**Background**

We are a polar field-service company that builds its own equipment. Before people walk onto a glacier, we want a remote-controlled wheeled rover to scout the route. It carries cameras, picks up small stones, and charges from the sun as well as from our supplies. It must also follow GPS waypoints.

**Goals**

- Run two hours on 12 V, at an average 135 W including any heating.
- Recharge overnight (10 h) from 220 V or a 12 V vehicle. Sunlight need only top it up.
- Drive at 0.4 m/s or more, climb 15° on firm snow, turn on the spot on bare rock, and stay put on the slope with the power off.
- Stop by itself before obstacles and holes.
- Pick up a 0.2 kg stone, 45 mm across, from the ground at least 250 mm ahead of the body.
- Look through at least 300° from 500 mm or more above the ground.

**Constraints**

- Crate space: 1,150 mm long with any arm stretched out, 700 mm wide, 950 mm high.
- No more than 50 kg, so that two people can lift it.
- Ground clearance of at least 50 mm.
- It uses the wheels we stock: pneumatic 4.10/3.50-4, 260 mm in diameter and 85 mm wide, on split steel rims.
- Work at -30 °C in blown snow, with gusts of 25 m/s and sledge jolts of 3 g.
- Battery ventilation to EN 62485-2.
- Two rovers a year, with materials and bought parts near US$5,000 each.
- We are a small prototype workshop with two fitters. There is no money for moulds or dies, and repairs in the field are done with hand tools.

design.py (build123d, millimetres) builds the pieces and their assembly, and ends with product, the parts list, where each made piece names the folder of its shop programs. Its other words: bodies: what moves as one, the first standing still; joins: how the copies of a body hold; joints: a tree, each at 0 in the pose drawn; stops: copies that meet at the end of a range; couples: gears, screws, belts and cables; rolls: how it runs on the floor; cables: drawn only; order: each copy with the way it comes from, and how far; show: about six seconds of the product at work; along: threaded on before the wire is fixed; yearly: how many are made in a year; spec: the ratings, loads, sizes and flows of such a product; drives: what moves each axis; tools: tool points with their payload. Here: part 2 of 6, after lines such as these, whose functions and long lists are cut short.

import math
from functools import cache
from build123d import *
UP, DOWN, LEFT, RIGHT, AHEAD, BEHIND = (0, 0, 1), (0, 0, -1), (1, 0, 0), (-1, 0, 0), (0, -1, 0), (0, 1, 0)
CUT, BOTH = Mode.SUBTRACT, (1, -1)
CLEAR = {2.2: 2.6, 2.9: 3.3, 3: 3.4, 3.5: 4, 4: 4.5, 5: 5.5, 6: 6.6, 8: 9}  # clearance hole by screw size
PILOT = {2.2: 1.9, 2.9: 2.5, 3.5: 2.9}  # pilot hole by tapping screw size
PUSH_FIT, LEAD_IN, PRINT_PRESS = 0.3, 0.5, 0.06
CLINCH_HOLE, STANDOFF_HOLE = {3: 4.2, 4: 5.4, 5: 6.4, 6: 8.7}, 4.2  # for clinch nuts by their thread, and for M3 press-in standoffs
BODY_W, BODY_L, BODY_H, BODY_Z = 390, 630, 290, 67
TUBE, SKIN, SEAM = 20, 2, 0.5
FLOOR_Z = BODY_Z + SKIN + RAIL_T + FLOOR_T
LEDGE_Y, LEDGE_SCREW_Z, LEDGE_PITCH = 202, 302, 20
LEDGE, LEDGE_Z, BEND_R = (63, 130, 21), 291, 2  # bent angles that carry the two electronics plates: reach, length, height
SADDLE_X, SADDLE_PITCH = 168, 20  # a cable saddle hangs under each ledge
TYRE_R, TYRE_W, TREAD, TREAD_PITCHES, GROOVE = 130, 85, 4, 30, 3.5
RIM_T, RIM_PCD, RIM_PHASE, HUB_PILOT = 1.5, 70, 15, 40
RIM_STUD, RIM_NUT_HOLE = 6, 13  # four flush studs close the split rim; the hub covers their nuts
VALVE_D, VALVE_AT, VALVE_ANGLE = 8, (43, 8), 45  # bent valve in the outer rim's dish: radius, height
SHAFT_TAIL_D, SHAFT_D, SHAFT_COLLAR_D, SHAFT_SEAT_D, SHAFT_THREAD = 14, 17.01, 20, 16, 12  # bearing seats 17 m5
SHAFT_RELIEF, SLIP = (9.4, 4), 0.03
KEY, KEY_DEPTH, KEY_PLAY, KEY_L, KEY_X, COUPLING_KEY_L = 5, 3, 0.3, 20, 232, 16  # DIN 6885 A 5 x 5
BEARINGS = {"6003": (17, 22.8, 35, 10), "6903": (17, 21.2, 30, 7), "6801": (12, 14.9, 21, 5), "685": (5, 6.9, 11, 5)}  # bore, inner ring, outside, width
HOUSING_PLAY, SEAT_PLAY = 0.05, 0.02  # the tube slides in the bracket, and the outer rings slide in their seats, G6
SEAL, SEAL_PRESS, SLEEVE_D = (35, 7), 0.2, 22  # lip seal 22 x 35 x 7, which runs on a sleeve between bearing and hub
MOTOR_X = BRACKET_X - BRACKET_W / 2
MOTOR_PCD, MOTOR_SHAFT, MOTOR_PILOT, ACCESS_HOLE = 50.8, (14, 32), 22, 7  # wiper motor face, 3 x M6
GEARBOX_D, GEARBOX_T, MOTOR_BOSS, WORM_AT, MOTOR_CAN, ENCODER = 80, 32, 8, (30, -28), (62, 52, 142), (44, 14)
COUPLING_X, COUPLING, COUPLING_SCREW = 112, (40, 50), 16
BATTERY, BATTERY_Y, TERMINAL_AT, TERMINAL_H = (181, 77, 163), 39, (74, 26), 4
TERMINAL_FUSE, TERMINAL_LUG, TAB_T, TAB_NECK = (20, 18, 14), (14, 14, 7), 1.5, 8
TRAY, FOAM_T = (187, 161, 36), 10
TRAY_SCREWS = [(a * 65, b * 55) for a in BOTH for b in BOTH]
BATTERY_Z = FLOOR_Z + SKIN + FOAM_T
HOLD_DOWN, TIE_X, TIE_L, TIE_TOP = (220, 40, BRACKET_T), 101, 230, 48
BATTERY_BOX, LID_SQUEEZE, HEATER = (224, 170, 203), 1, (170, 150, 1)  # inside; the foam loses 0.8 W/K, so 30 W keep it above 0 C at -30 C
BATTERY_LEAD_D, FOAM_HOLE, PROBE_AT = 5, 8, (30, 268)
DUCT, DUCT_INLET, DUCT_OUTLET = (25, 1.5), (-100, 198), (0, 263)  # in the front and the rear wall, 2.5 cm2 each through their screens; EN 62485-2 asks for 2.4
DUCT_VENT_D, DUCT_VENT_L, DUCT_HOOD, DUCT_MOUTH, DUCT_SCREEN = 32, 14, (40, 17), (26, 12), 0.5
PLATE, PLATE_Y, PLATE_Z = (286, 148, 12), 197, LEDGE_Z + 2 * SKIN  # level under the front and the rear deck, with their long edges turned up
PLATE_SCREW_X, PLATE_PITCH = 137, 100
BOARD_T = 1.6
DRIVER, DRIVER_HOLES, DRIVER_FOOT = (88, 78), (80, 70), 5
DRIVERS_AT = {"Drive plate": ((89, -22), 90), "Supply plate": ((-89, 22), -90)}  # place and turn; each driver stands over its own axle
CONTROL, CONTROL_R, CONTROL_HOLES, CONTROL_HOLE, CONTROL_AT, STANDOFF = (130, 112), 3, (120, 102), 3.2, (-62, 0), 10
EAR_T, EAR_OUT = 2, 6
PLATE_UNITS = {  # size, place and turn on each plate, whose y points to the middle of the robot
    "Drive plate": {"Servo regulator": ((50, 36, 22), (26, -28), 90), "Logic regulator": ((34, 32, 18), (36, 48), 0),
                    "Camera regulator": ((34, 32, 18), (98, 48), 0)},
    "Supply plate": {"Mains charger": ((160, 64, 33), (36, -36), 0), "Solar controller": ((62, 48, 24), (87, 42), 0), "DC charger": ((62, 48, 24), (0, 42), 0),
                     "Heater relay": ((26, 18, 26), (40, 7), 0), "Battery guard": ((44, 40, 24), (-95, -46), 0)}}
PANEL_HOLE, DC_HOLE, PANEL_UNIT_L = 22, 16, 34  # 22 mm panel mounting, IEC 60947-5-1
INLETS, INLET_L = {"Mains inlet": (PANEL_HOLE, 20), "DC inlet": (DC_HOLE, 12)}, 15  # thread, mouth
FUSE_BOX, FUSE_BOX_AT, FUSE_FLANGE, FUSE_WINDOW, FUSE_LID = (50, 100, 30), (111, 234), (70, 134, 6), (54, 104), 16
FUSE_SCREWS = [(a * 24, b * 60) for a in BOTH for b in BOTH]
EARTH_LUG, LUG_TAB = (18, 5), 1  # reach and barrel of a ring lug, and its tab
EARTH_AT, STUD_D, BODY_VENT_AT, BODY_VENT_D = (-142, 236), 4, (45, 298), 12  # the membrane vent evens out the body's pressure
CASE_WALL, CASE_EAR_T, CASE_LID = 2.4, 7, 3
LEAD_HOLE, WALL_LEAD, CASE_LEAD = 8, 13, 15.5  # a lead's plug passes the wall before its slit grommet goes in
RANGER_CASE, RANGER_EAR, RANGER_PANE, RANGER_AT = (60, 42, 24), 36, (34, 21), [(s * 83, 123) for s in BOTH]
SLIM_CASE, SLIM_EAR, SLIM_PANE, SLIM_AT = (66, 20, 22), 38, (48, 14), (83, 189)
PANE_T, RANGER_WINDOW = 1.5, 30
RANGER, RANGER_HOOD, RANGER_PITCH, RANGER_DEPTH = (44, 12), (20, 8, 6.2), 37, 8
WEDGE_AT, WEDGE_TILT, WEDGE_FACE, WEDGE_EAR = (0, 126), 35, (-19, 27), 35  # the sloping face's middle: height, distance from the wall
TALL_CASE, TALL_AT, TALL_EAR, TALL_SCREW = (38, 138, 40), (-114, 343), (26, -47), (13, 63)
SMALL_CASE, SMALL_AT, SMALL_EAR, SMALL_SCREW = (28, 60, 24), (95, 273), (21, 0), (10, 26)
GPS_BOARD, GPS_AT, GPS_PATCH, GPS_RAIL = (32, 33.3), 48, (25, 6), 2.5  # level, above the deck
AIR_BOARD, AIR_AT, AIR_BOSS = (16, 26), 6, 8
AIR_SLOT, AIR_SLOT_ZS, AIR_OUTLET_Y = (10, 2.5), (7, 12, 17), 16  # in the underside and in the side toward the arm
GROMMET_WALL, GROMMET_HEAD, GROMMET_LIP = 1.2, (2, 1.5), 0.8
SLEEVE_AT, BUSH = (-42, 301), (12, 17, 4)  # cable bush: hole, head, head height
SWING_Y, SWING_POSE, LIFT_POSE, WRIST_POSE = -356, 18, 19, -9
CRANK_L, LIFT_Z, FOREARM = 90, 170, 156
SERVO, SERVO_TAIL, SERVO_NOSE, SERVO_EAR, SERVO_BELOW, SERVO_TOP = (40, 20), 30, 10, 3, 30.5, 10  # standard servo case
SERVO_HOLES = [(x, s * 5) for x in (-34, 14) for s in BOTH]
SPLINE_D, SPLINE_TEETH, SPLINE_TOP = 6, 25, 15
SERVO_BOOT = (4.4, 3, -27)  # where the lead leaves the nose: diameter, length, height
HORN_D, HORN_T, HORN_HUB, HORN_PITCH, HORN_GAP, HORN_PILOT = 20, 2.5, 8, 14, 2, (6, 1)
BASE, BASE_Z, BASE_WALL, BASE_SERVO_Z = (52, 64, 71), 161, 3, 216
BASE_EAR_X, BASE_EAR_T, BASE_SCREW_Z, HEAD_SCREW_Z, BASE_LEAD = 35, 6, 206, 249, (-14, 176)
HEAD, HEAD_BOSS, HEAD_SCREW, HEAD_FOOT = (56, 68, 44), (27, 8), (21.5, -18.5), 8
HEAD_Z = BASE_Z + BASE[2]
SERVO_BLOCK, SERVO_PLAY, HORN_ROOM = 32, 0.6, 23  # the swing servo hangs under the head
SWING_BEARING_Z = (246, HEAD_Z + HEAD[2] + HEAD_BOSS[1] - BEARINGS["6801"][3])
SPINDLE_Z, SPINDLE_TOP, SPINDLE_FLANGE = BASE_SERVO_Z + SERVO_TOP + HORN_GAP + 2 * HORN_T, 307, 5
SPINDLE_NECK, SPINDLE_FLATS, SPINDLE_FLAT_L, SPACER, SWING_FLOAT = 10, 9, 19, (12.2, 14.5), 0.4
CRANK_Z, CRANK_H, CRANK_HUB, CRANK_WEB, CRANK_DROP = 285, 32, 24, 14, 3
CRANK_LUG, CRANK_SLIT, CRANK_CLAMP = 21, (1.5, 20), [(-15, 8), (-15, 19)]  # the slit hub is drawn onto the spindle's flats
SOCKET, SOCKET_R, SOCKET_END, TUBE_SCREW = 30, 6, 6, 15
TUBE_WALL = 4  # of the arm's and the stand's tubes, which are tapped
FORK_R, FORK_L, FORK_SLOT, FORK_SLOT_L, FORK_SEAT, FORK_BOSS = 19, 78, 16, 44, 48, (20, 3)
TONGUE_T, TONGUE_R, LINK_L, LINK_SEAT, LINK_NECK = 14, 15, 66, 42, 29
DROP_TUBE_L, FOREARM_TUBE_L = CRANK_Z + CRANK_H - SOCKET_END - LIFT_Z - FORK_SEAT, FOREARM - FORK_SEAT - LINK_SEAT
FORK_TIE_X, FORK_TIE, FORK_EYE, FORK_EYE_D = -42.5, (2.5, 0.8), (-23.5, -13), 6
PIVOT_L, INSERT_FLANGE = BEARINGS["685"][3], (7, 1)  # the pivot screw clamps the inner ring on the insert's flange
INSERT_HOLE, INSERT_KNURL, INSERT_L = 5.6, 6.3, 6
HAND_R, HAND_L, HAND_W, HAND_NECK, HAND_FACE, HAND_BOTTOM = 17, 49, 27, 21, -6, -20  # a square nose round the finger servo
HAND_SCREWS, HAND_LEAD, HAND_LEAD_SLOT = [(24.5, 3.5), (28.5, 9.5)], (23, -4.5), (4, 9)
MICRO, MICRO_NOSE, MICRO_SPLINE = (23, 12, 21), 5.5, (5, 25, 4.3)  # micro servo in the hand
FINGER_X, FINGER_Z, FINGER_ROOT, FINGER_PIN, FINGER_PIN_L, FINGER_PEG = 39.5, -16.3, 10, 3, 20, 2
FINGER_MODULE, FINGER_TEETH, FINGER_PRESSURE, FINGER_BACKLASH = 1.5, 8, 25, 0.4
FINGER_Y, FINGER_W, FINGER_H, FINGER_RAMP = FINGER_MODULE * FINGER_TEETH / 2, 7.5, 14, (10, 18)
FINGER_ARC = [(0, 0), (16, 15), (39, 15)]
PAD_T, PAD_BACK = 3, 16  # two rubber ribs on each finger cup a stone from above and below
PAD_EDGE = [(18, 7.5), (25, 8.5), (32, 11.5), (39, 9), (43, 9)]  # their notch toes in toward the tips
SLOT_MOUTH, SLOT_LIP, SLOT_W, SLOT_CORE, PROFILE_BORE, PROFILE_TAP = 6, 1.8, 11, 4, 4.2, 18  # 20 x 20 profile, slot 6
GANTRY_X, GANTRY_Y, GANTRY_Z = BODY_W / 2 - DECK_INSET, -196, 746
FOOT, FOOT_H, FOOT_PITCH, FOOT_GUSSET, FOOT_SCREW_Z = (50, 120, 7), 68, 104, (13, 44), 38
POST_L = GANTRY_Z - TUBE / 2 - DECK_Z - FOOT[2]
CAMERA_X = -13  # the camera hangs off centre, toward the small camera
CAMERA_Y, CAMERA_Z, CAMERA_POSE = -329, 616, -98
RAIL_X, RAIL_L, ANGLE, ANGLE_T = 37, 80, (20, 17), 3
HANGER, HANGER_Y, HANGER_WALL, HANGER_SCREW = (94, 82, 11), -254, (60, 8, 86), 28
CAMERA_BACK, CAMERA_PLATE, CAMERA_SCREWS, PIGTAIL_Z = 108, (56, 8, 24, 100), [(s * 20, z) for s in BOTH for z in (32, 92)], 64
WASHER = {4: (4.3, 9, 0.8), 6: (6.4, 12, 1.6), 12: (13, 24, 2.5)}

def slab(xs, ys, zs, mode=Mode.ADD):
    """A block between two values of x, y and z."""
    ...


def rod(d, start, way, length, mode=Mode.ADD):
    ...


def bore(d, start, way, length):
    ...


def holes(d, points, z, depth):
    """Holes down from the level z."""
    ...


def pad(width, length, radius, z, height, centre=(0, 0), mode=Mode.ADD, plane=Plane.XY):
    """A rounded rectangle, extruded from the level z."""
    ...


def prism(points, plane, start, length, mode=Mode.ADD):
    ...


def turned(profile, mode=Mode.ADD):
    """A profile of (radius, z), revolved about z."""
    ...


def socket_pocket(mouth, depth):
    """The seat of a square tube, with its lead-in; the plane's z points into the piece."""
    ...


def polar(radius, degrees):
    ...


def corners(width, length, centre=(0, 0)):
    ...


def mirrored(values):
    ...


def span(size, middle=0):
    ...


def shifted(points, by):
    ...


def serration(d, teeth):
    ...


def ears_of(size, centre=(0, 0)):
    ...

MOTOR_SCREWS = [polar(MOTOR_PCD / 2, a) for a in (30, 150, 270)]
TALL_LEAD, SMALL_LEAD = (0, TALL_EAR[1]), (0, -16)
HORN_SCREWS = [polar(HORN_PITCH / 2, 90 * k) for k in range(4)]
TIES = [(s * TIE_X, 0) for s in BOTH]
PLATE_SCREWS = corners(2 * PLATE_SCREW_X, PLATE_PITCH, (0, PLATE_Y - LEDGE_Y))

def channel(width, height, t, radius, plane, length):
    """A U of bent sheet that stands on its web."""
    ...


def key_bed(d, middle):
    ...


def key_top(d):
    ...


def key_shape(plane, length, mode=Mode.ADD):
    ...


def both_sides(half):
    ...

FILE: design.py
@cache
def make_tyre():
    """4.10/3.50-4, with five staggered rows of blocks."""
    crown, half = TYRE_R - TREAD, math.pi * TYRE_R / TREAD_PITCHES - GROOVE / 2
    rows = [(0.25, [(-half, -7), (0, -11), (half, -7), (half, 7), (0, 11), (-half, 7)], both_sides([(crown - 3, 12), (TYRE_R - 0.5, 12), (TYRE_R, 5)]))]
    for s in BOTH:
        rows += [(0.75, [(-half, s * 14.5), (0, s * 10.5), (half, s * 14.5), (half, s * 26), (0, s * 29.5), (-half, s * 26)],
                  [(crown - 3, s * 9), (TYRE_R - 0.2, s * 9), (TYRE_R - 2.5, s * 20), (TYRE_R - 7, s * 30.5), (crown - 10, s * 30.5)]),
                 (0.25, [(2 - half, s * 33), (0, s * 29.5), (half - 2, s * 33), (half - 2, s * 45), (2 - half, s * 45)],
                  [(117, s * 28.5), (TYRE_R - 6, s * 28.5), (119, s * 37), (108, s * 41.5), (106.5, s * 38)])]
    blocks = []
    for stagger, outline, section in rows:
        with BuildPart() as block:
            prism(section, Plane.XZ, -half, 2 * half)
            prism(outline, Plane.YZ, 100, 35, Mode.INTERSECT)
        blocks += [block.part.rotate(Axis.Z, 360 * (k + stagger) / TREAD_PITCHES) for k in range(TREAD_PITCHES)]
    with BuildPart() as tyre:
        with BuildSketch(Plane.XZ):
            with BuildLine():
                Polyline(*both_sides([(104, 40.8), (117, 33.6), (crown - 1.6, 18), (crown, 5.5)]))
                Polyline(*both_sides([(104, 35), (114, 28), (crown - 5, 12)]))
                for s in BOTH:
                    ThreePointArc((68, s * 33.5), (92, s * TYRE_W / 2), (104, s * 40.8))
                    Polyline((68, s * 33.5), (63, s * 29), (52, s * 27), (51.7, s * 20), (62, s * 22), (76, s * 33), (90, s * 37), (104, s * 35))
            make_face()
        revolve(axis=Axis.Z)
        add(blocks)
    return tyre.part


@cache
def make_inner_tube():
    with BuildPart() as tube:
        with BuildSketch(Plane.XZ):
            Polygon(*both_sides([(54, 12), (62, 22), (76, 33), (90, 37), (104, 35), (114, 28), (TYRE_R - TREAD - 5, 12)]), align=None)
            offset(amount=-1.2, kind=Kind.INTERSECTION, mode=CUT)
        revolve(axis=Axis.Z)
        rod(VALVE_D, (*polar(VALVE_AT[0] - VALVE_D / 2, VALVE_ANGLE), VALVE_AT[1]), (*polar(1, VALVE_ANGLE), 0), 16)
        rod(VALVE_D - 1, (*polar(VALVE_AT[0], VALVE_ANGLE), VALVE_AT[1]), UP, 20)
    return tube.part


@cache
def make_rim_half(outer):
    with BuildPart() as rim:
        turned([(HUB_PILOT / 2, 0), (47, 0), (51, 4), (52, 27), (63, 29), (67, 34), (66, 35.5), (64.5, 34.5), (62, 30.4), (52.5, 28.7), (50.5, 27), (49.5, 4.6),
                (46.4, RIM_T), (HUB_PILOT / 2, RIM_T)])
        holes(CLEAR[8], [polar(RIM_PCD / 2, 90 * k) for k in range(4)], RIM_T, RIM_T)
        holes(RIM_STUD if outer else CLEAR[RIM_STUD], [polar(RIM_PCD / 2, 45 + 90 * k) for k in range(4)], RIM_T, RIM_T)
        if outer:
            bore(VALVE_D + 1, (*polar(VALVE_AT[0], VALVE_ANGLE), VALVE_AT[1]), (*polar(1, VALVE_ANGLE), 0), 12)
    return rim.part


@cache
def make_gearmotor():
    """The mounting face is z = 0; the motor stands upright beside the worm wheel, with its encoder on top."""
    can_d, can_from, can_to = MOTOR_CAN
    worm = (WORM_AT[0], 0, WORM_AT[1])
    with BuildPart() as motor:
        rod(GEARBOX_D, (0, 0, -MOTOR_BOSS), DOWN, GEARBOX_T)
        fillet(motor.edges().filter_by(GeomType.CIRCLE), 4)
        rod(MOTOR_PILOT - HOUSING_PLAY, (0, 0, -MOTOR_BOSS), UP, MOTOR_BOSS + 3)
        for x, y in MOTOR_SCREWS:
            rod(13, (x, y, 0), DOWN, MOTOR_BOSS)
        rod(24, Vector(worm) - (0, 30, 0), BEHIND, can_from + 30)
        rod(can_d + 2, Vector(worm) + (0, can_from - 8, 0), BEHIND, 8)
        rod(can_d, Vector(worm) + (0, can_from, 0), BEHIND, can_to - can_from)
        rod(ENCODER[0], Vector(worm) + (0, can_to, 0), BEHIND, ENCODER[1])
        holes(6, MOTOR_SCREWS, 0, 14)
        bore(MOTOR_SHAFT[0] + 0.06, (0, 0, 3), DOWN, 33)
    return motor.part


@cache
def make_motor_shaft():
    d, length = MOTOR_SHAFT
    with BuildPart() as shaft:
        turned([(0, -30), (d / 2, -30), (d / 2, length - LEAD_IN), (d / 2 - LEAD_IN, length), (0, length)])
        key_shape(key_bed(d, COUPLING_X - COUPLING_SCREW - MOTOR_X), COUPLING_KEY_L)
    return shaft.part


@cache
def make_coupling():
    """Both hubs are keyed; a set screw bears on each key."""
    d, length = COUPLING
    with BuildPart() as coupling:
        Cylinder(d / 2, length)
        chamfer(coupling.edges().filter_by(GeomType.CIRCLE), LEAD_IN)
        turned([(d / 2 - 1, -7), (d, -7), (d, 7), (d / 2 - 1, 7)], CUT)
        for s, shaft in ((-1, MOTOR_SHAFT[0] + SLIP), (1, SHAFT_TAIL_D)):
            bore(shaft, (0, 0, 2 * s), (0, 0, s), length)
            slab(span(KEY), (0, key_top(SHAFT_TAIL_D) + KEY_PLAY), (2 * s, s * length), CUT)
            bore(5, (0, 0, s * COUPLING_SCREW), BEHIND, d)
    return coupling.part


@cache
def make_shaft_seal():
    outside, inside, width = (SEAL[0] + SEAL_PRESS) / 2, SLEEVE_D / 2, SEAL[1]
    with BuildPart() as seal:
        turned([(outside, 0), (outside, width), (inside + 1, width), (inside - SEAL_PRESS, 2), (inside + 1.5, 1), (inside + 2.5, width - 1.5),
                (outside - 1.5, width - 1.5), (outside - 1.5, 0)])
    return seal.part


# Supply and electronics

TRAY_RELIEF = BEND_R + SKIN + 1


@cache
def make_battery_tray():
    width, length, height = TRAY
    with BuildPart() as tray:
        channel(width, height, SKIN, BEND_R, Plane.XZ, length - 2 * TRAY_RELIEF)
        channel(length, height, SKIN, BEND_R, Plane.YZ, width - 2 * TRAY_RELIEF)
        holes(CLEAR[4], TRAY_SCREWS, SKIN, SKIN)
    return tray.part


@cache
def make_battery_pad():
    with BuildPart() as foam:
        pad(TRAY[0] - 2 * TRAY_RELIEF, TRAY[1] - 2 * TRAY_RELIEF, 4, 0, FOAM_T)
        holes(8, TRAY_SCREWS, FOAM_T, FOAM_T)
    return foam.part


BOX_LONG, TERMINAL_Z = BATTERY_BOX[0] + 2 * FOAM_T, BATTERY[2] + TERMINAL_H
BOX_LID_Z, DUCT_L = FLOOR_Z + BATTERY_BOX[2], (BODY_L - BATTERY_BOX[1]) / 2 - SKIN


def long_foam_wall(x, z):
    """Grips a duct."""
    slab(span(BOX_LONG), (0, BATTERY_BOX[2] + FOAM_T), (0, FOAM_T))
    holes(DUCT[0] - LID_SQUEEZE, [(x, z - FLOOR_Z)], FOAM_T, FOAM_T)


@cache
def make_battery_box_front():
    with BuildPart() as wall:
        long_foam_wall(*DUCT_INLET)
    return wall.part


@cache
def make_battery_box_back():
    with BuildPart() as wall:
        long_foam_wall(*DUCT_OUTLET)
    return wall.part


@cache
def make_battery_box_end():
    """Passes one plus and one minus lead, and the leads of the heater or of the temperature probes; they are sealed with silicone."""
    leads = [(s * (BATTERY_Y + TERMINAL_AT[1]), BATTERY_Z + TERMINAL_Z + tab[2] / 2 - FLOOR_Z) for s, tab in zip(BOTH, (TERMINAL_FUSE, TERMINAL_LUG))]
    with BuildPart() as wall:
        slab(span(BATTERY_BOX[1]), (0, BATTERY_BOX[2]), (0, FOAM_T))
        holes(FOAM_HOLE, [*leads, (PROBE_AT[0], PROBE_AT[1] - FLOOR_Z)], FOAM_T, FOAM_T)
    return wall.part


@cache
def make_battery_box_lid():
    """Lies on the end walls, squeezed between the long ones; the soft foam is bowed to pass the cross members when a battery is changed."""
    with BuildPart() as lid:
        slab(span(BOX_LONG), span(BATTERY_BOX[1] + LID_SQUEEZE), (0, FOAM_T))
        holes(FOAM_HOLE, TIES, FOAM_T, FOAM_T)
    return lid.part


@cache
def make_battery_duct():
    d, wall = DUCT
    with BuildPart() as duct:
        rod(d, (0, 0, 0), UP, DUCT_L)
        bore(d - 2 * wall, (0, 0, 0), UP, DUCT_L)
    return duct.part


@cache
def make_battery_vent():
    """A hood that opens downward, with a socket for its screen and its duct."""
    (hood, height), (width, depth) = DUCT_HOOD, DUCT_MOUTH
    socket, passage = DUCT[0] / 2 + 0.05, DUCT[0] / 2 - DUCT[1]
    with BuildPart() as vent:
        turned([(socket, -DUCT_VENT_L), (DUCT_VENT_D / 2, -DUCT_VENT_L), (DUCT_VENT_D / 2, 0), (hood / 2, 0), (hood / 2, height - 2), (hood / 2 - 2, height),
                (0, height), (0, height - 2), (passage, height - 2), (passage, DUCT_SCREEN - SKIN), (socket, DUCT_SCREEN - SKIN)])
        slab(span(width), (-hood, 0), (height - 2 - depth, height - 2), CUT)
    return vent.part


def make_vent_screen():
    return make_sleeve(0, DUCT[0], -SKIN, DUCT_SCREEN - SKIN)


@cache
def make_battery_heater():
    """The mat lies between the two batteries; its thermostat stands out at their end."""
    length, height, t = HEATER
    with BuildPart() as heater:
        slab((-length, 0), span(t), span(height))
        slab((0, 6), span(20), (height / 2 - 30, height / 2 - 5))
    return heater.part


@cache
def make_battery_hold_down():
    with BuildPart() as bar:
        pad(*HOLD_DOWN[:2], 8, 0, HOLD_DOWN[2])
        holes(CLEAR[6], TIES, HOLD_DOWN[2], HOLD_DOWN[2])
    return bar.part


TERMINALS = [(s * TERMINAL_AT[0], TERMINAL_AT[1]) for s in BOTH]


@cache
def make_battery():
    with BuildPart() as battery:
        pad(*BATTERY[:2], 4, 0, BATTERY[2])
        for x, y in TERMINALS:
            rod(14, (x, y, BATTERY[2]), UP, TERMINAL_H)
        holes(5, TERMINALS, BATTERY[2] + TERMINAL_H, 11)
    return battery.part


def terminal_tab(block):
    with BuildPart() as tab:
        pad(26, 12, 5, 0, TAB_T, (7, 0))
        pad(*block[:2], 1, 0, block[2], (TAB_NECK + block[0] / 2, 0))
        holes(CLEAR[5], [(0, 0)], TAB_T, TAB_T)
    return tab.part


@cache
def make_terminal_fuse():
    return terminal_tab(TERMINAL_FUSE)


@cache
def make_terminal_lug():
    return terminal_tab(TERMINAL_LUG)


@cache
def make_earth_lug():
    reach, barrel = EARTH_LUG
    with BuildPart() as lug:
        pad(18, 8, 3.9, 0, LUG_TAB, (5, 0))
        slab((8, reach), span(barrel), (0, barrel))
        holes(CLEAR[STUD_D], [(0, 0)], LUG_TAB, LUG_TAB)
    return lug.part


LEDGE_X = BODY_W / 2 - SKIN
LEDGE_PLATE_HOLES = [(LEDGE_X - PLATE_SCREW_X, y) for y in span(PLATE_PITCH)]
LEDGE_SADDLE_HOLES = [(LEDGE_X - SADDLE_X, y) for y in span(SADDLE_PITCH)]
LEDGE_WALL_HOLES = [(y, LEDGE_SCREW_Z - LEDGE_Z) for y in span(LEDGE_PITCH)]


@cache
def make_plate_ledge():
    """The leg lies against a side wall at x = 0; the shelf reaches in past the top rail, so that a straight driver meets the plate's screws."""
    reach, length, height = LEDGE
    with BuildPart() as ledge:
        with BuildSketch(Plane.XZ) as section:
            RectangleRounded(2 * reach, 2 * reach, BEND_R + SKIN, align=Align.MIN)
            with Locations((SKIN, SKIN)):
                RectangleRounded(2 * reach, 2 * reach, BEND_R, align=Align.MIN, mode=CUT)
            Rectangle(reach, height, align=Align.MIN, mode=Mode.INTERSECT)
        extrude(section.sketch, length / 2, both=True)
        holes(CLINCH_HOLE[4], LEDGE_PLATE_HOLES, SKIN, SKIN)
        holes(CLEAR[2.9], LEDGE_SADDLE_HOLES, SKIN, SKIN)
        for y, z in LEDGE_WALL_HOLES:
            bore(CLINCH_HOLE[3], (0, y, z), LEFT, SKIN)
    return ledge.part


def turned_about(points, centre, turn):
    return [tuple(Vector(centre) + Vector(p).rotate(Axis.Z, turn))[:2] for p in points]


DRIVER_SCREWS = {plate: turned_about(corners(*DRIVER_HOLES), *place) for plate, place in DRIVERS_AT.items()}
UNIT_SCREWS = {plate: [p for size, *place in units.values() for p in turned_about(ears_of(size), *place)] for plate, units in PLATE_UNITS.items()}
CONTROL_POSTS = [*corners(*CONTROL_HOLES), (0, 0)]
CONTROL_SCREWS = shifted(CONTROL_POSTS, CONTROL_AT)
PLATE_HOLE = CLEAR[5]  # wide round M4 screws, since the ledges hang on two walls


def mounting_plate(name):
    """Its top is z = 0. Every unit is wired and screwed from above, and the plate lifts out between the rails once its deck is off."""
    width, length, height = PLATE
    channel(length, height, SKIN, BEND_R, Plane((0, 0, -SKIN), BEHIND, LEFT), width)
    for d, points in ((PLATE_HOLE, PLATE_SCREWS), (CLINCH_HOLE[3], DRIVER_SCREWS[name]), (CLINCH_HOLE[4], UNIT_SCREWS[name])):
        holes(d, points, 0, SKIN)


@cache
def make_drive_plate():
    with BuildPart() as plate:
        mounting_plate("Drive plate")
        holes(STANDOFF_HOLE, CONTROL_SCREWS, 0, SKIN)
    return plate.part


@cache
def make_supply_plate():
    with BuildPart() as plate:
        mounting_plate("Supply plate")
    return plate.part


@cache
def make_unit(size, finned=True):
    """A potted electrical unit with two ears."""
    length, width, height = size
    with BuildPart() as unit:
        pad(length, width, 2, 0, height)
        if finned:
            with Locations((0, 0, height)), GridLocations(0, width / 5, 1, 4):
                Box(length, width / 12, 6, mode=CUT)
        pad(length + 4 * EAR_OUT - 1, 14, 5, 0, EAR_T)
        holes(CLEAR[4], ears_of(size), EAR_T, EAR_T)
    return unit.part


FUSE_NECK = (FUSE_WINDOW[0] - 1, FUSE_WINDOW[1] - 1, 4)


@cache
def make_fuse_block():
    """Its flange lies behind the rear wall, and its fuses face outward; the terminals are on its back."""
    t = FUSE_FLANGE[2]
    with BuildPart() as block:
        pad(*FUSE_FLANGE[:2], 5, -t, t)
        pad(*FUSE_BOX[:2], 3, -t - FUSE_BOX[2], FUSE_BOX[2])
        pad(*FUSE_NECK[:2], 4, 0, FUSE_NECK[2])
        with Locations((0, 0, FUSE_NECK[2] + 4)), GridLocations(23, 14, 2, 6):
            Box(19, 5, 8)
        holes(4, FUSE_SCREWS, 0, t)
    return block.part


@cache
def make_fuse_lid():
    width, length, z = FUSE_NECK
    with BuildPart() as lid:
        pad(width, length, 4, z, FUSE_LID - z)
        chamfer(lid.edges().group_by(Axis.Z)[-1], 1)
        pad(width - 4, length - 4, 2, z, FUSE_LID - z - 2, mode=CUT)
    return lid.part


@cache
def make_motor_driver():
    top = DRIVER_FOOT + BOARD_T
    with BuildPart() as driver:
        pad(*DRIVER, 3, DRIVER_FOOT, BOARD_T)
        for x, y in corners(*DRIVER_HOLES):
            rod(6, (x, y, 0), UP, DRIVER_FOOT)
        slab(span(60), (-36, -24), (top, top + 14))  # screw terminals
        slab(span(22), (28, 35), (top, top + 9))  # signal socket
        for s in BOTH:
            rod(13, (s * 12, -10, top), UP, 18)
            with Locations((s * 29, 6, top + 1.2)), GridLocations(10, 13, 2, 2):
                Box(7, 9, 2.4)
        holes(CLEAR[3], corners(*DRIVER_HOLES), top, top)
    return driver.part


@cache
def make_control_board():
    with BuildPart() as board:
        pad(*CONTROL, CONTROL_R, 0, BOARD_T)
        holes(CONTROL_HOLE, CONTROL_POSTS, BOARD_T, BOARD_T)
    return board.part


def panel_unit(head, d=PANEL_HOLE):
    r = d / 2
    turned([(0, -PANEL_UNIT_L), (r - 2, -PANEL_UNIT_L), (r - 2, -14), (r, -14), (r, 0), (r + 4, 0), (r + 4, 4), *head, (0, head[-1][1])])


@cache
def make_stop_button():
    with BuildPart() as button:
        panel_unit([(10, 4), (10, 14), (20, 16), (20, 22), (12, 26)])
    return button.part


@cache
def make_main_switch():
    with BuildPart() as switch:
        panel_unit([(12, 4), (11, 10)])
        pad(8, 34, 3, 10, 12)
    return switch.part


def inlet_shroud(name):
    """The mouth has a key, so that its own plug alone goes in, and only one way round."""
    d, mouth = INLETS[name]
    panel_unit([(mouth / 2 + 3, 4), (mouth / 2 + 3, INLET_L)], d)
    holes(mouth, [(0, 0)], INLET_L, 10)
    slab(span(mouth / 6), (0.38 * mouth, mouth / 2 + 1), (4, INLET_L))


@cache
def make_mains_inlet():
    """The earth pin, under the key, is the longest: it meets first and parts last."""
    with BuildPart() as inlet:
        inlet_shroud("Mains inlet")
        for angle, length in ((90, 9), (200, 6.5), (340, 6.5)):
            rod(2.5, (*polar(5, angle), INLET_L - 10), UP, length)
    return inlet.part


@cache
def make_dc_inlet():
    with BuildPart() as inlet:
        inlet_shroud("DC inlet")
        for s in BOTH:
            rod(2, (s * 2.5, 0, INLET_L - 10), UP, 7)
    return inlet.part


@cache
def make_inlet_cap(name):
    r = INLETS[name][1] / 2 + 3 - SEAL_PRESS
    with BuildPart() as cap:
        turned([(0, INLET_L), (r, INLET_L), (r, 6), (r + 1.5, 6), (r + 1.5, INLET_L + 1), (r + 0.5, INLET_L + 2), (0, INLET_L + 2)])
    return cap.part


@cache
def make_body_vent():
    with BuildPart() as vent:
        turned([(3, -8), (BODY_VENT_D / 2, -8), (BODY_VENT_D / 2, 0), (8.5, 0), (8.5, 5), (7, 7), (0, 7), (0, 4), (3, 4)])
    return vent.part


@cache
def make_panel_nut(d, flats, height):
    with BuildPart() as nut:
        prism([polar(flats / math.sqrt(3), 60 * k) for k in range(6)], Plane.XY, 0, height)
        bore(d, (0, 0, 0), UP, height)
    return nut.part


# Cases on the end walls: the back is z = 0

RANGER_SCREWS = [(x, 0) for x in span(RANGER_PITCH)]


def ranger_case(size, ear, pane):
    """Open behind; the ranger is screwed to two bosses and looks through a pane."""
    length, width, depth = size
    with BuildPart() as case:
        pad(length, width, 3, 0, depth)
        chamfer(case.edges().group_by(Axis.Z)[-1], 0.8)
        pad(2 * ear + 10, min(width - 10, 26), 4.9, 0, CASE_EAR_T)
        pad(length - 2 * CASE_WALL, width - 2 * CASE_WALL, 1, 0, depth - 3.5, mode=CUT)
        for s in BOTH:
            slab((s * RANGER_WINDOW / 2, s * (length / 2 - 1)), span(8), (depth - RANGER_DEPTH, depth - 3))
        slab(span(RANGER_WINDOW), span(pane[1] - 3), (depth - 4, depth), CUT)
        pad(pane[0] + PUSH_FIT, pane[1] + PUSH_FIT, 2, depth - PANE_T, PANE_T, mode=CUT)
        holes(PILOT[2.2], RANGER_SCREWS, depth - 2.5, RANGER_DEPTH)
        holes(CLEAR[3], [(s * ear, 0) for s in BOTH], CASE_EAR_T, CASE_EAR_T)
    return case.part


@cache
def make_ranger_case():
    return ranger_case(RANGER_CASE, RANGER_EAR, RANGER_PANE)


@cache
def make_slim_case():
    return ranger_case(SLIM_CASE, SLIM_EAR, SLIM_PANE)


def pane_of(size):
    with BuildPart() as pane:
        pad(*size, 2, 0, PANE_T)
    return pane.part


@cache
def make_ranger_pane():
    return pane_of(RANGER_PANE)


@cache
def make_slim_pane():
    return pane_of(SLIM_PANE)


@cache
def make_ranger():
    """The board bears on z = 0; the hood round its two lenses reaches up to the pane, and its socket is on the back."""
    with BuildPart() as ranger:
        pad(*RANGER, 2, -BOARD_T, BOARD_T)
        pad(*RANGER_HOOD[:2], 2, 0, RANGER_HOOD[2])
        holes(5, [(s * 5, 0) for s in BOTH], RANGER_HOOD[2], 2)
        slab(span(10), span(6), (-6, -BOARD_T))
        holes(CLEAR[2.2], RANGER_SCREWS, 0, BOARD_T)
    return ranger.part


WEDGE_TOP = Pos(0, *WEDGE_FACE) * Rot(WEDGE_TILT, 0, 0)


@cache
def make_ranger_wedge():
    """Points the middle ranger at the ground ahead; the lead's plug passes its bore."""
    width, height = RANGER_CASE[:2]
    upper, lower = [(WEDGE_TOP * Pos(0, s * height / 2, 0)).position for s in BOTH]
    with BuildPart() as wedge:
        prism([(12, 0), (upper.Y, upper.Z), (lower.Y, lower.Z), (lower.Y + 4, 0)], Plane.YZ, -width / 2, width)
        pad(2 * RANGER_EAR + 10, 14, 4.9, -10, 10, plane=Plane(WEDGE_TOP))
        pad(2 * WEDGE_EAR + 10, 16, 4.9, 0, CASE_EAR_T)
        pad(width - 14, height - 14, 3, -10, 10, mode=CUT, plane=Plane(WEDGE_TOP))
        bore(CASE_LEAD, WEDGE_TOP.position, -WEDGE_TOP.position, 2 * WEDGE_FACE[1])
        bore(CASE_LEAD, (0, 0, 0), UP, 5)
        holes(CLEAR[3], [(s * WEDGE_EAR, 0) for s in BOTH], CASE_EAR_T, CASE_EAR_T)
        for s in BOTH:
            bore(PILOT[2.9], (WEDGE_TOP * Pos(s * RANGER_EAR, 0, 0)).position, -Plane(WEDGE_TOP).z_dir, 10)
    return wedge.part


AIR_SCREWS = [(0, s * (AIR_BOARD[1] / 2 - 3)) for s in BOTH]


def lidded_case(size, ear, screw, d, lead):
    width, height, depth = size[0], size[1], size[2] - CASE_LID
    pad(width, height, 3, 0, depth)
    pad(2 * ear[0] + 10, 20, 4.9, 0, CASE_EAR_T, (0, ear[1]))
    pad(width - 2 * CASE_WALL, 2 * screw[1] - 7, 1, CASE_WALL, depth, mode=CUT)
    pad(2 * screw[0] - 7, height - 2 * CASE_WALL, 1, CASE_WALL, depth, mode=CUT)
    holes(PILOT[d], corners(2 * screw[0], 2 * screw[1]), depth, 10)
    holes(CLEAR[3], [(s * ear[0], ear[1]) for s in BOTH], CASE_EAR_T, CASE_EAR_T)
    holes(CASE_LEAD, [lead], CASE_WALL, CASE_WALL)


def case_lid(size, screw, d):
    with BuildPart() as lid:
        pad(*size[:2], 3, 0, CASE_LID)
        chamfer(lid.edges().group_by(Axis.Z)[-1], LEAD_IN)
        pad(size[0] - 2 * CASE_WALL - 2 * PUSH_FIT, 2 * screw[1] - 7 - 2 * PUSH_FIT, 1, -1, 1)
        holes(CLEAR[d], corners(2 * screw[0], 2 * screw[1]), CASE_LID, CASE_LID)
    return lid.part


@cache
def make_tall_case():
    """The GPS board slides into two grooves, with its aerial toward the sky, and the lid shuts it in."""
    inside, top = TALL_CASE[0] / 2 - CASE_WALL, CASE_WALL + GPS_BOARD[1]
    with BuildPart() as case:
        lidded_case(TALL_CASE, TALL_EAR, TALL_SCREW, 2.9, TALL_LEAD)
        for s in BOTH:
            slab((s * (inside - GPS_RAIL), s * inside), (GPS_AT - 2, GPS_AT + BOARD_T + 2), (CASE_WALL, top))
        slab(span(GPS_BOARD[0] + PUSH_FIT), (GPS_AT, GPS_AT + BOARD_T + PUSH_FIT), (CASE_WALL, top), CUT)
    return case.part


@cache
def make_tall_lid():
    return case_lid(TALL_CASE, TALL_SCREW, 2.9)


@cache
def make_small_case():
    """Outside air comes in from below, passes the sensor and leaves at the side; the lead's grommet is sealed against the body's air."""
    (length, width), x, y = AIR_SLOT, SMALL_CASE[0] / 2, SMALL_CASE[1] / 2
    with BuildPart() as case:
        lidded_case(SMALL_CASE, SMALL_EAR, SMALL_SCREW, 2.2, SMALL_LEAD)
        for point in shifted(AIR_SCREWS, (0, AIR_AT)):
            rod(6, (*point, CASE_WALL), UP, AIR_BOSS - CASE_WALL)
        holes(PILOT[2.2], shifted(AIR_SCREWS, (0, AIR_AT)), AIR_BOSS, AIR_BOSS - 1.5)
        for z in AIR_SLOT_ZS:
            slab(span(length), (-y, CASE_WALL - y), span(width, z), CUT)
            slab((-x, CASE_WALL - x), span(length, AIR_OUTLET_Y), span(width, z), CUT)
    return case.part


@cache
def make_small_lid():
    return case_lid(SMALL_CASE, SMALL_SCREW, 2.2)


@cache
def make_gps_module():
    with BuildPart() as module:
        pad(*GPS_BOARD, 1.5, 0, BOARD_T)
        pad(GPS_PATCH[0], GPS_PATCH[0], 0.5, BOARD_T, GPS_PATCH[1])
        slab(span(11), span(6), (-4, 0))  # socket
    return module.part


@cache
def make_air_sensor():
    with BuildPart() as module:
        pad(*AIR_BOARD, 1.5, 0, BOARD_T)
        pad(6, 6, 0.5, BOARD_T, 2)
        holes(CLEAR[2.2], AIR_SCREWS, BOARD_T, BOARD_T)
    return module.part


@cache
def make_cable_bush(lead, wall):
    """Grips one lead, and snaps into a wall from outside."""
    hole, head, height = BUSH
    with BuildPart() as bush:
        turned([(lead / 2, -wall - 2), (hole / 2 - LEAD_IN, -wall - 2), (hole / 2 + GROMMET_LIP, -wall), (hole / 2, -wall), (hole / 2, 0), (head / 2, 0),
                (head / 2, 2), (hole / 2, height), (lead / 2, height)])
    return bush.part


@cache
def make_grommet(hole, length):
    """Lines a lead's hole; its lip snaps out beyond the wall."""
    inside, (rim, t) = hole / 2 - GROMMET_WALL, GROMMET_HEAD
    with BuildPart() as grommet:
        turned([(inside, -t), (hole / 2 + rim, -t), (hole / 2 + rim, 0), (hole / 2, 0), (hole / 2, length), (hole / 2 + GROMMET_LIP, length),
                (hole / 2 - LEAD_IN, length + t), (inside, length + t)])
    return grommet.part


# Arm

BASE_BACK = -BODY_L / 2 - SWING_Y  # the wall, seen from the swing axis
SWING_SEAT, PIVOT_SEAT = ((BEARINGS[name][2] - PRINT_PRESS, BEARINGS[name][3]) for name in ("6801", "685"))

@cache
def make_arm_housing():
    """Covers the swing servo and props the head; the origin is on the swing axis."""
    width, depth, height = BASE
    with BuildPart() as housing:
        pad(width, depth, 3, 0, height, (0, BASE_BACK - depth / 2))
        slab(span(2 * BASE_EAR_X + 16), (BASE_BACK - BASE_EAR_T, BASE_BACK), (17, height))
        pad(width - 2 * BASE_WALL, depth - 2 * BASE_WALL, 2, BASE_WALL, height, (0, BASE_BACK - depth / 2), CUT)
        for s in BOTH:
            pad(8, 8, 2, 1, height - 1, (s * HEAD_SCREW[0], HEAD_SCREW[1]))
            bore(CLEAR[5], (s * BASE_EAR_X, BASE_BACK, BASE_SCREW_Z - BASE_Z), AHEAD, BASE_EAR_T)
        holes(PILOT[2.9], [(s * HEAD_SCREW[0], HEAD_SCREW[1]) for s in BOTH], height, 11)
        bore(CASE_LEAD, (BASE_LEAD[0], BASE_BACK, BASE_LEAD[1] - BASE_Z), AHEAD, BASE_EAR_T)
    return housing.part


@cache
def make_arm_head():
    """Carries the spindle in two ball bearings, so that the servo bears no bending; the arm's weight rests on the upper one.

    The servo floats on its screws under the block until its spline has centred it on the spindle.
    """
    (width, depth, height), seat, seat_w = HEAD, *SWING_SEAT
    lower, upper, low = (z - HEAD_Z for z in (*SWING_BEARING_Z, BASE_SERVO_Z))
    top, c, deep = height + HEAD_BOSS[1], LEAD_IN, lower + seat_w + SWING_FLOAT
    with BuildPart() as head:
        pad(width, depth, 3, 0, height, (0, BASE_BACK - depth / 2))
        chamfer(head.edges().group_by(Axis.Z)[-1], 1.5)
        slab(span(2 * BASE_EAR_X + 16), (BASE_BACK - BASE_EAR_T, BASE_BACK), (0, 32))
        rod(HEAD_BOSS[0], (0, 0, height), UP, HEAD_BOSS[1])
        pad(SERVO_BLOCK, BASE[1] - 2 * (BASE_WALL + PUSH_FIT), 2, low, -low, (0, BASE_BACK - BASE[1] / 2))
        slab(span(SERVO[1] + 2 * SERVO_PLAY), (-SERVO_NOSE - SERVO_PLAY, SERVO_TAIL + SERVO_PLAY), (low, low + SERVO_TOP + SERVO_PLAY), CUT)
        holes(PILOT[2.9], [(y, -x) for x, y in SERVO_HOLES], low + 8, 8)
        turned([(0, low), (HORN_ROOM / 2, low), (HORN_ROOM / 2, lower - 2), (seat / 2, lower), (seat / 2, deep), (seat / 2 - 1.2, deep),
                (seat / 2 - 1.2, upper), (seat / 2, upper), (seat / 2, top - c), (seat / 2 + c, top), (0, top)], CUT)
        for s in BOTH:
            pad(12, 14, 3, HEAD_FOOT, height, (s * (HEAD_SCREW[0] + 2.5), HEAD_SCREW[1] - 3.5), CUT)
            bore(CLEAR[5], (s * BASE_EAR_X, BASE_BACK, HEAD_SCREW_Z - HEAD_Z), AHEAD, BASE_EAR_T)
        holes(CLEAR[2.9], [(s * HEAD_SCREW[0], HEAD_SCREW[1]) for s in BOTH], HEAD_FOOT, HEAD_FOOT)
    return head.part


SPINDLE_D, SPINDLE_L, SPINDLE_TAP = BEARINGS["6801"][0] - SLIP, SPINDLE_TOP - SPINDLE_Z, 12
SPACER_L = SWING_BEARING_Z[1] - SWING_BEARING_Z[0] - BEARINGS["6801"][3]
SPINDLE_PILOT = (HORN_PILOT[0] - SLIP, HORN_PILOT[1] - 0.2)


def spindle_profile():
    shoulder, collar = SWING_BEARING_Z[0] - SPINDLE_Z, SPACER[1] / 2
    return [(HORN_D / 2, 0), (HORN_D / 2, SPINDLE_FLANGE), (SPINDLE_NECK / 2, SPINDLE_FLANGE), (SPINDLE_NECK / 2, shoulder - 3),
            (collar, shoulder - 3), (collar, shoulder), (SPINDLE_D / 2, shoulder), (SPINDLE_D / 2, SPINDLE_L - LEAD_IN),
            (SPINDLE_D / 2 - LEAD_IN, SPINDLE_L)]


@cache
def make_swing_spindle():
    """A pilot under its flange centres the servo's horn."""
    with BuildPart() as spindle:
        turned([(0, 0), *spindle_profile(), (0, SPINDLE_L)])
        rod(SPINDLE_PILOT[0], (0, 0, 0), DOWN, SPINDLE_PILOT[1])
        for s in BOTH:
            slab(span(SPINDLE_D + 1), (s * SPINDLE_FLATS / 2, s * SPINDLE_D), (SPINDLE_L - SPINDLE_FLAT_L, SPINDLE_L), CUT)
        holes(4, [(0, 0)], SPINDLE_L, SPINDLE_TAP)
        holes(3.3, [(0, 0)], SPINDLE_L, SPINDLE_TAP + 3)
        holes(3, HORN_SCREWS, SPINDLE_FLANGE, SPINDLE_FLANGE)
    return spindle.part


@cache
def make_swing_spacer():
    """Stands between the inner rings, so that the crank's screw clamps them without loading the balls."""
    return make_sleeve(*SPACER, 0, SPACER_L)


CRANK_SEAT = SPINDLE_TOP - CRANK_Z + 0.5
CRANK_SCREW_Z = CRANK_H - SOCKET_END - TUBE_SCREW


@cache
def make_arm_crank():
    """Two screws across the slit draw the hub onto the spindle's flats, which leaves no play."""
    slit, reach = CRANK_SLIT
    with BuildPart() as crank:
        rod(CRANK_HUB, (0, 0, 0), UP, CRANK_H)
        slab((-CRANK_LUG, CRANK_L), span(CRANK_WEB), (0, CRANK_H))
        pad(SOCKET, SOCKET, SOCKET_R, -CRANK_DROP, CRANK_H + CRANK_DROP, (CRANK_L, 0))
        chamfer(crank.edges().group_by(Axis.Z)[-1], 1)
        rod(BEARINGS["6801"][1] + 0.6, (0, 0, 0), DOWN, 1)
        slab((-CRANK_LUG, reach), span(slit), (-1, CRANK_H), CUT)
        holes(SPACER[0], [(0, 0)], CRANK_SEAT - SPINDLE_FLAT_L, CRANK_H)
        with BuildSketch(Plane.XY.offset(CRANK_SEAT)):
            Circle(SPACER[0] / 2)
            Rectangle(CRANK_HUB, SPINDLE_FLATS + 0.1, mode=Mode.INTERSECT)
        extrude(amount=-SPINDLE_FLAT_L, mode=CUT)
        holes(CLEAR[4], [(0, 0)], CRANK_H, CRANK_H - CRANK_SEAT)
        holes(WASHER[4][1] + 0.5, [(0, 0)], CRANK_H, SOCKET_END)
        for x, z in CRANK_CLAMP:
            bore(CLEAR[4], (x, -CRANK_WEB / 2, z), BEHIND, CRANK_WEB)
        socket_pocket(Plane((CRANK_L, 0, -CRANK_DROP), LEFT, UP), CRANK_H + CRANK_DROP - SOCKET_END)
        bore(CLEAR[4], (CRANK_L, 0, CRANK_SCREW_Z), LEFT, SOCKET)
    return crank.part


def arm_tube(length):
    with BuildPart() as tube:
        Box(TUBE, TUBE, length)
        Box(TUBE - 2 * TUBE_WALL, TUBE - 2 * TUBE_WALL, length, mode=CUT)
        for z in mirrored([length / 2 - TUBE_SCREW]):
            bore(4, (TUBE / 2, 0, z), RIGHT, TUBE)
    return tube.part


@cache
def make_drop_tube():
    return arm_tube(DROP_TUBE_L)


@cache
def make_forearm_tube():
    return arm_tube(FOREARM_TUBE_L)


@cache
def make_arm_fork():
    """The pivot is the y axis: the servo sits in the -y cheek and the ball bearing in the +y cheek."""
    seat, seat_w = PIVOT_SEAT
    with BuildPart() as fork:
        with BuildSketch(Plane.XZ):
            Circle(FORK_R)
            Rectangle(FORK_L, 2 * FORK_R, align=(Align.MAX, Align.CENTER))
        extrude(amount=FORK_R, both=True)
        fillet(fork.edges().filter_by(Axis.Y).group_by(Axis.X)[0], 5)
        chamfer([e for face in fork.faces().filter_by(Axis.Y) for e in face.edges()], 1.5)
        slab((-FORK_SLOT_L, FORK_R), span(FORK_SLOT), span(2 * FORK_R), CUT)
        rod(FORK_BOSS[0], (0, FORK_R, 0), BEHIND, FORK_BOSS[1])
        bore(seat, (0, FORK_SLOT / 2, 0), BEHIND, seat_w)
        bore(seat - 1.6, (0, 0, 0), BEHIND, 2 * FORK_R)
        slab((-SERVO_TAIL - PUSH_FIT, SERVO_NOSE + PUSH_FIT), (-FORK_R, 0), span(SERVO[1] + 2 * PUSH_FIT), CUT)
        for x, z in SERVO_HOLES:
            bore(PILOT[2.9], (x, -FORK_R, z), BEHIND, 9.5)
        socket_pocket(Plane((-FORK_L, 0, 0), UP, LEFT), FORK_L - FORK_SEAT)
        bore(CLEAR[4], (-FORK_SEAT - TUBE_SCREW, 0, -FORK_R), UP, 2 * FORK_R)
    return fork.part


@cache
def make_fork_tie():
    """Goes round the servo's cheek, at the root of the slot; the arm's leads are fast in its eye."""
    (width, t), (y, z) = FORK_TIE, FORK_EYE
    with BuildPart() as tie:
        slab(span(width), (-FORK_R - t, t - FORK_SLOT / 2), span(2 * (FORK_R + t)))
        pad(FORK_EYE_D + 2.5, FORK_EYE_D + 2.5, 1.5, -width / 2, width, FORK_EYE, plane=Plane.YZ)
        slab(span(width), (-FORK_R, -FORK_SLOT / 2), span(2 * FORK_R), CUT)
        bore(FORK_EYE_D, (-width / 2, y, z), LEFT, width)
    return tie.part


HORN_SEAT = 2 * HORN_T - TONGUE_T / 2


def tongue_seats():
    """The horn's recess on the -y side of a tongue, and the pivot's insert on the +y side."""
    bore(HORN_D + PUSH_FIT, (0, HORN_SEAT, 0), AHEAD, TONGUE_T)
    for x, z in HORN_SCREWS:
        bore(PILOT[2.9], (x, HORN_SEAT, z), BEHIND, TONGUE_T)
    bore(INSERT_HOLE, (0, TONGUE_T / 2, 0), AHEAD, INSERT_L + 1.5)


@cache
def make_arm_link():
    half = SOCKET / 2
    with BuildPart() as link:
        pad(SOCKET, SOCKET, 4, LINK_NECK - 4, LINK_L - LINK_NECK + 4, plane=Plane.YZ)
        prism([(0, -LINK_NECK), (LINK_NECK - 4, -4), (LINK_NECK + half, half), (0, half)], Plane.XZ, -half, SOCKET, CUT)  # clears the fork as the forearm rises
        with BuildSketch(Plane.XZ):
            Circle(TONGUE_R)
            Rectangle(LINK_SEAT + 2, 2 * TONGUE_R, align=(Align.MIN, Align.CENTER))
        extrude(amount=TONGUE_T / 2, both=True)
        tongue_seats()
        socket_pocket(Plane((LINK_L, 0, 0), UP, RIGHT), LINK_L - LINK_SEAT)
        bore(CLEAR[4], (LINK_SEAT + TUBE_SCREW, 0, 0), DOWN, half)
    return link.part


@cache
def make_hand():
    """A tongue whose nose holds the finger servo from below."""
    length, width, height = MICRO
    with BuildPart() as hand:
        with BuildSketch(Plane.XZ) as side:
            Polygon((0, -HAND_R), (HAND_NECK, HAND_BOTTOM), (HAND_NECK, HAND_FACE), (HAND_L, HAND_FACE), (HAND_L, HAND_R), (0, HAND_R), align=None)
            fillet(side.vertices().group_by(Axis.X)[-1].sort_by(Axis.Y)[-1], 6)
            Circle(HAND_R)
        extrude(amount=HAND_W / 2, both=True)
        for s in BOTH:
            slab((-HAND_R, HAND_NECK - 1), (s * TONGUE_T / 2, s * HAND_W), span(3 * HAND_R), CUT)
        chamfer([e for face in hand.faces().filter_by(Axis.Y) for e in face.edges() if e.center().Z > 0 and e.center().X > HAND_NECK], 1.2)
        tongue_seats()
        slab(span(length + PUSH_FIT, FINGER_X + MICRO_NOSE - length / 2), span(width + PUSH_FIT, -FINGER_Y), (HAND_FACE, HAND_FACE + height), CUT)
        pad(*HAND_LEAD_SLOT, 1, HAND_FACE + height - 5, HAND_R, HAND_LEAD, CUT)
        holes(FINGER_PIN + PUSH_FIT, [(FINGER_X, FINGER_Y)], FINGER_Z - FINGER_PEG + FINGER_PIN_L + 0.2, FINGER_PIN_L)
        holes(PILOT[2.2], HAND_SCREWS, HAND_FACE + 9, 9)
    return hand.part


HAND_SCREW_Z = HAND_FACE - 3.5


@cache
def make_hand_cover():
    """Holds the servo in and carries the lower ends of both finger pivots."""
    with BuildPart() as cover:
        slab((HAND_NECK + PUSH_FIT, HAND_L), span(HAND_W), (HAND_BOTTOM, FINGER_Z - PUSH_FIT))
        fillet(cover.edges().filter_by(Axis.Z).group_by(Axis.X)[-1], 6)
        slab((HAND_NECK + PUSH_FIT, FINGER_X - FINGER_Y - FINGER_MODULE - PUSH_FIT), span(HAND_W), (HAND_BOTTOM, HAND_FACE))
        holes(CLEAR[2.2], HAND_SCREWS, HAND_FACE, 12)
        holes(4.6, HAND_SCREWS, HAND_SCREW_Z, 12)
        holes(FINGER_PIN + PUSH_FIT, [(FINGER_X, s * FINGER_Y) for s in BOTH], FINGER_Z, FINGER_PEG + 0.2)
    return cover.part


def gear_tooth(centre):
    """One involute tooth that points along the angle centre."""
    pitch, alpha = FINGER_Y, math.radians(FINGER_PRESSURE)
    base, tip = pitch * math.cos(alpha), pitch + 0.9 * FINGER_MODULE
    involute = lambda a: math.tan(a) - a
    half = (math.pi * FINGER_MODULE / 2 - FINGER_BACKLASH / 2) / (2 * pitch) + involute(alpha)
    flank = [(FINGER_W / 2, half + 0.08)] + [(r, half - involute(math.acos(min(base / r, 1)))) for r in (base + (tip - base) * k / 4 for k in range(5))]
    return [polar(r, centre - math.degrees(a)) for r, a in flank] + [polar(r, centre + math.degrees(a)) for r, a in flank[::-1]]


def finger(side, teeth):
    """A curved prong whose root is a gear sector, with a rebate for a pad above and below; side is +1 for the left one."""
    (start, end), (low, high), tip = FINGER_RAMP, span(FINGER_H, FINGER_ROOT / 2), PAD_EDGE[-1][0]
    with BuildSketch(Plane.XY.offset(low)) as prong:
        with BuildLine() as middle:
            ThreePointArc(*[(x, side * y) for x, y in FINGER_ARC])
        SlotArc(middle.edge(), FINGER_W)
    extrude(prong.sketch, FINGER_H, dir=UP)
    for root, face in ((0, low), (FINGER_ROOT, high)):
        prism([(-FINGER_W, root), (start, root), (end, face), (-FINGER_W, face)], Plane.XZ, -tip, 2 * tip, CUT)
        slab((PAD_EDGE[0][0], tip), (0, side * PAD_BACK), (face, face + math.copysign(PAD_T, root - face)), CUT)
    with BuildSketch() as gear:
        Circle(FINGER_Y - 1.15 * FINGER_MODULE)
        for k in teeth:
            Polygon(*gear_tooth(-side * 90 + k * 360 / FINGER_TEETH), align=None)
    extrude(gear.sketch, FINGER_ROOT)


@cache
def make_driven_finger():
    d, teeth, length = MICRO_SPLINE
    with BuildPart() as prong:
        finger(-1, range(-1, 2))
        prism(serration(d, teeth), Plane.XY, HAND_FACE - length - FINGER_Z, length, CUT)
        rod(FINGER_PIN, (0, 0, 0), DOWN, FINGER_PEG)
    return prong.part


@cache
def make_idle_finger():
    with BuildPart() as prong:
        finger(1, [k + 0.5 for k in range(-2, 2)])
        holes(FINGER_PIN + PUSH_FIT, [(0, 0)], FINGER_ROOT, FINGER_ROOT)
    return prong.part


@cache
def make_finger_pad():
    with BuildPart() as rubber:
        prism([*PAD_EDGE, (PAD_EDGE[-1][0], PAD_BACK), (PAD_EDGE[0][0], PAD_BACK)], Plane.XY, -PAD_T / 2, PAD_T)
    return rubber.part


@cache
def make_servo():
    """The output is the z axis, and the ears' upper face is z = 0."""
    middle = (SERVO_NOSE - SERVO_TAIL) / 2
    with BuildPart() as servo:
        pad(*SERVO, 1.5, -SERVO_BELOW, SERVO_BELOW + SERVO_TOP, (middle, 0))
        pad(SERVO[0] + 14, SERVO[1] - 1.5, 1.5, -SERVO_EAR, SERVO_EAR, (middle, 0))
        rod(SERVO_BOOT[0], (SERVO_NOSE, 0, SERVO_BOOT[2]), LEFT, SERVO_BOOT[1])
        holes(CLEAR[3.5], SERVO_HOLES, 0, SERVO_EAR)
        holes(SPLINE_D + 0.06, [(0, 0)], SERVO_TOP, 10)
    return servo.part


@cache
def make_servo_output():
    with BuildPart() as output:
        rod(SPLINE_D, (0, 0, SERVO_TOP - 10), UP, 11)
        prism(serration(SPLINE_D, SPLINE_TEETH), Plane.XY, SERVO_TOP + 1, SPLINE_TOP - SERVO_TOP - 1)
    return output.part


@cache
def make_servo_horn():
    """The face that drives is z = 0; the hub points down at the servo."""
    with BuildPart() as horn:
        rod(HORN_D, (0, 0, 0), DOWN, HORN_T)
        rod(HORN_HUB, (0, 0, 0), DOWN, 2 * HORN_T)
        prism(serration(SPLINE_D, SPLINE_TEETH), Plane.XY, -2 * HORN_T, SPLINE_TOP - SERVO_TOP - HORN_GAP, CUT)
        holes(CLEAR[2.9], HORN_SCREWS, 0, HORN_T)
        holes(HORN_PILOT[0], [(0, 0)], 0, HORN_PILOT[1])
    return horn.part


@cache
def make_finger_servo():
    length, width, height = MICRO
    with BuildPart() as servo:
        pad(length, width, 0.8, 0, height, (MICRO_NOSE - length / 2, 0))
        holes(MICRO_SPLINE[0] + 0.06, [(0, 0)], 6, 6)
    return servo.part


@cache
def make_finger_servo_output():
    d, teeth, length = MICRO_SPLINE
    with BuildPart() as output:
        rod(d, (0, 0, 0), UP, 6)
        prism(serration(d, teeth), Plane.XY, -length, length)
    return output.part


@cache
def make_pivot_insert():
    d, t = INSERT_FLANGE
    with BuildPart() as insert:
        turned([(2, -INSERT_L), (INSERT_HOLE / 2, -INSERT_L), (INSERT_HOLE / 2, 0), (d / 2, 0), (d / 2, t), (2, t)])
    return insert.part


@cache
def make_pivot_screw():
    with BuildPart() as screw:
        turned([(0, -PIVOT_L - 5.5), (2, -PIVOT_L - 5.5), (2, -PIVOT_L), (2.5, -PIVOT_L), (2.5, 0), (3.4, 0), (3.4, 0.5), (4.3, 0.5), (4.3, 7), (3.8, 7.5),
                (0, 7.5)])
        prism([polar(1.73, 60 * k) for k in range(6)], Plane.XY, 4.5, 3, CUT)
    return screw.part


# Gantry

def slot_section():
    """Outline of the 20 x 20 profile with four 6 mm slots."""
    half, lip = TUBE / 2, TUBE / 2 - SLOT_LIP
    flank = [(SLOT_CORE, 2.9), (SLOT_W / 2 + 1.1, SLOT_W / 2), (lip, SLOT_W / 2), (lip, SLOT_MOUTH / 2), (half, SLOT_MOUTH / 2), (half, half - 1),
             (half - 1, half)]
    side = [(x, -y) for x, y in flank[-2::-1]] + flank[:-1]
    return [p for turn in (lambda x, y: (x, y), lambda x, y: (-y, x), lambda x, y: (-x, -y), lambda x, y: (y, -x)) for p in (turn(*q) for q in side)]


def slot_profile(length, tapped=(), across_x=(), across_y=()):
    with BuildPart() as bar:
        prism(slot_section(), Plane.XY, -length / 2, length)
        Cylinder(PROFILE_BORE / 2, length, mode=CUT)
        for s in tapped:
            bore(5, (0, 0, s * length / 2), (0, 0, -s), PROFILE_TAP)
        for z in across_x:
            bore(CLEAR[5], (-TUBE / 2, 0, z), LEFT, TUBE)
        for z in across_y:
            bore(CLEAR[5], (0, -TUBE / 2, z), BEHIND, TUBE)
    return bar.part


CROSSBAR_L, FRONT_BAR_L = 2 * GANTRY_X + TUBE, 2 * RAIL_X + TUBE


@cache
def make_gantry_post():
    return slot_profile(POST_L, [1])


@cache
def make_crossbar():
    return slot_profile(CROSSBAR_L, across_x=span(2 * RAIL_X, CAMERA_X), across_y=span(2 * GANTRY_X))


@cache
def make_camera_rail():
    return slot_profile(RAIL_L, BOTH)


@cache
def make_front_bar():
    return slot_profile(FRONT_BAR_L, across_x=span(2 * RAIL_X))


@cache
def make_gantry_foot():
    width, length, t = FOOT
    gusset, reach = FOOT_GUSSET
    with BuildPart() as foot:
        pad(width, length, 4, 0, t)
        pad(SOCKET, SOCKET, 2, 0, FOOT_H)
        prism([(-reach, t), (reach, t), (SOCKET / 2, FOOT_H - 6), (-SOCKET / 2, FOOT_H - 6)], Plane.YZ, -gusset / 2, gusset)
        socket_pocket(Plane((0, 0, FOOT_H), LEFT, DOWN), FOOT_H - t)
        holes(CLEAR[4], [(0, y) for y in span(FOOT_PITCH)], t, t)
        bore(CLEAR[5], (0, 0, FOOT_SCREW_Z), LEFT, SOCKET)
    return foot.part


@cache
def make_slot_nut():
    """Lies under the lips of a slot that runs along x; z = 0 is the profile's face."""
    with BuildPart() as nut:
        prism([(2.8, -0.6), (2.8, -SLOT_LIP), (5, -SLOT_LIP), (5, -3.4), (3.4, -5), (-3.4, -5), (-5, -3.4), (-5, -SLOT_LIP), (-2.8, -SLOT_LIP), (-2.8, -0.6)],
              Plane.YZ, -5, 10)
        holes(5, [(0, 0)], 0, 6)
    return nut.part


ANGLE_SCREW = 13


@cache
def make_corner_bracket():
    leg, width = ANGLE
    with BuildPart() as bracket:
        prism([(0, 0), (leg, 0), (leg, ANGLE_T), (ANGLE_T, leg), (0, leg)], Plane.XY, -width / 2, width)
        slab((ANGLE_T, leg), (ANGLE_T, leg), span(width - 5), CUT)
        bore(CLEAR[5], (ANGLE_SCREW, 0, 0), BEHIND, ANGLE_T)
        bore(CLEAR[5], (0, ANGLE_SCREW, 0), LEFT, ANGLE_T)
    return bracket.part


HANGER_Z = GANTRY_Z - TUBE / 2
HANGER_SCREWS = corners(2 * RAIL_X, 2 * HANGER_SCREW - 8, (0, 4))
HANGER_FACE = CAMERA_Y + CAMERA_BACK - HANGER_Y
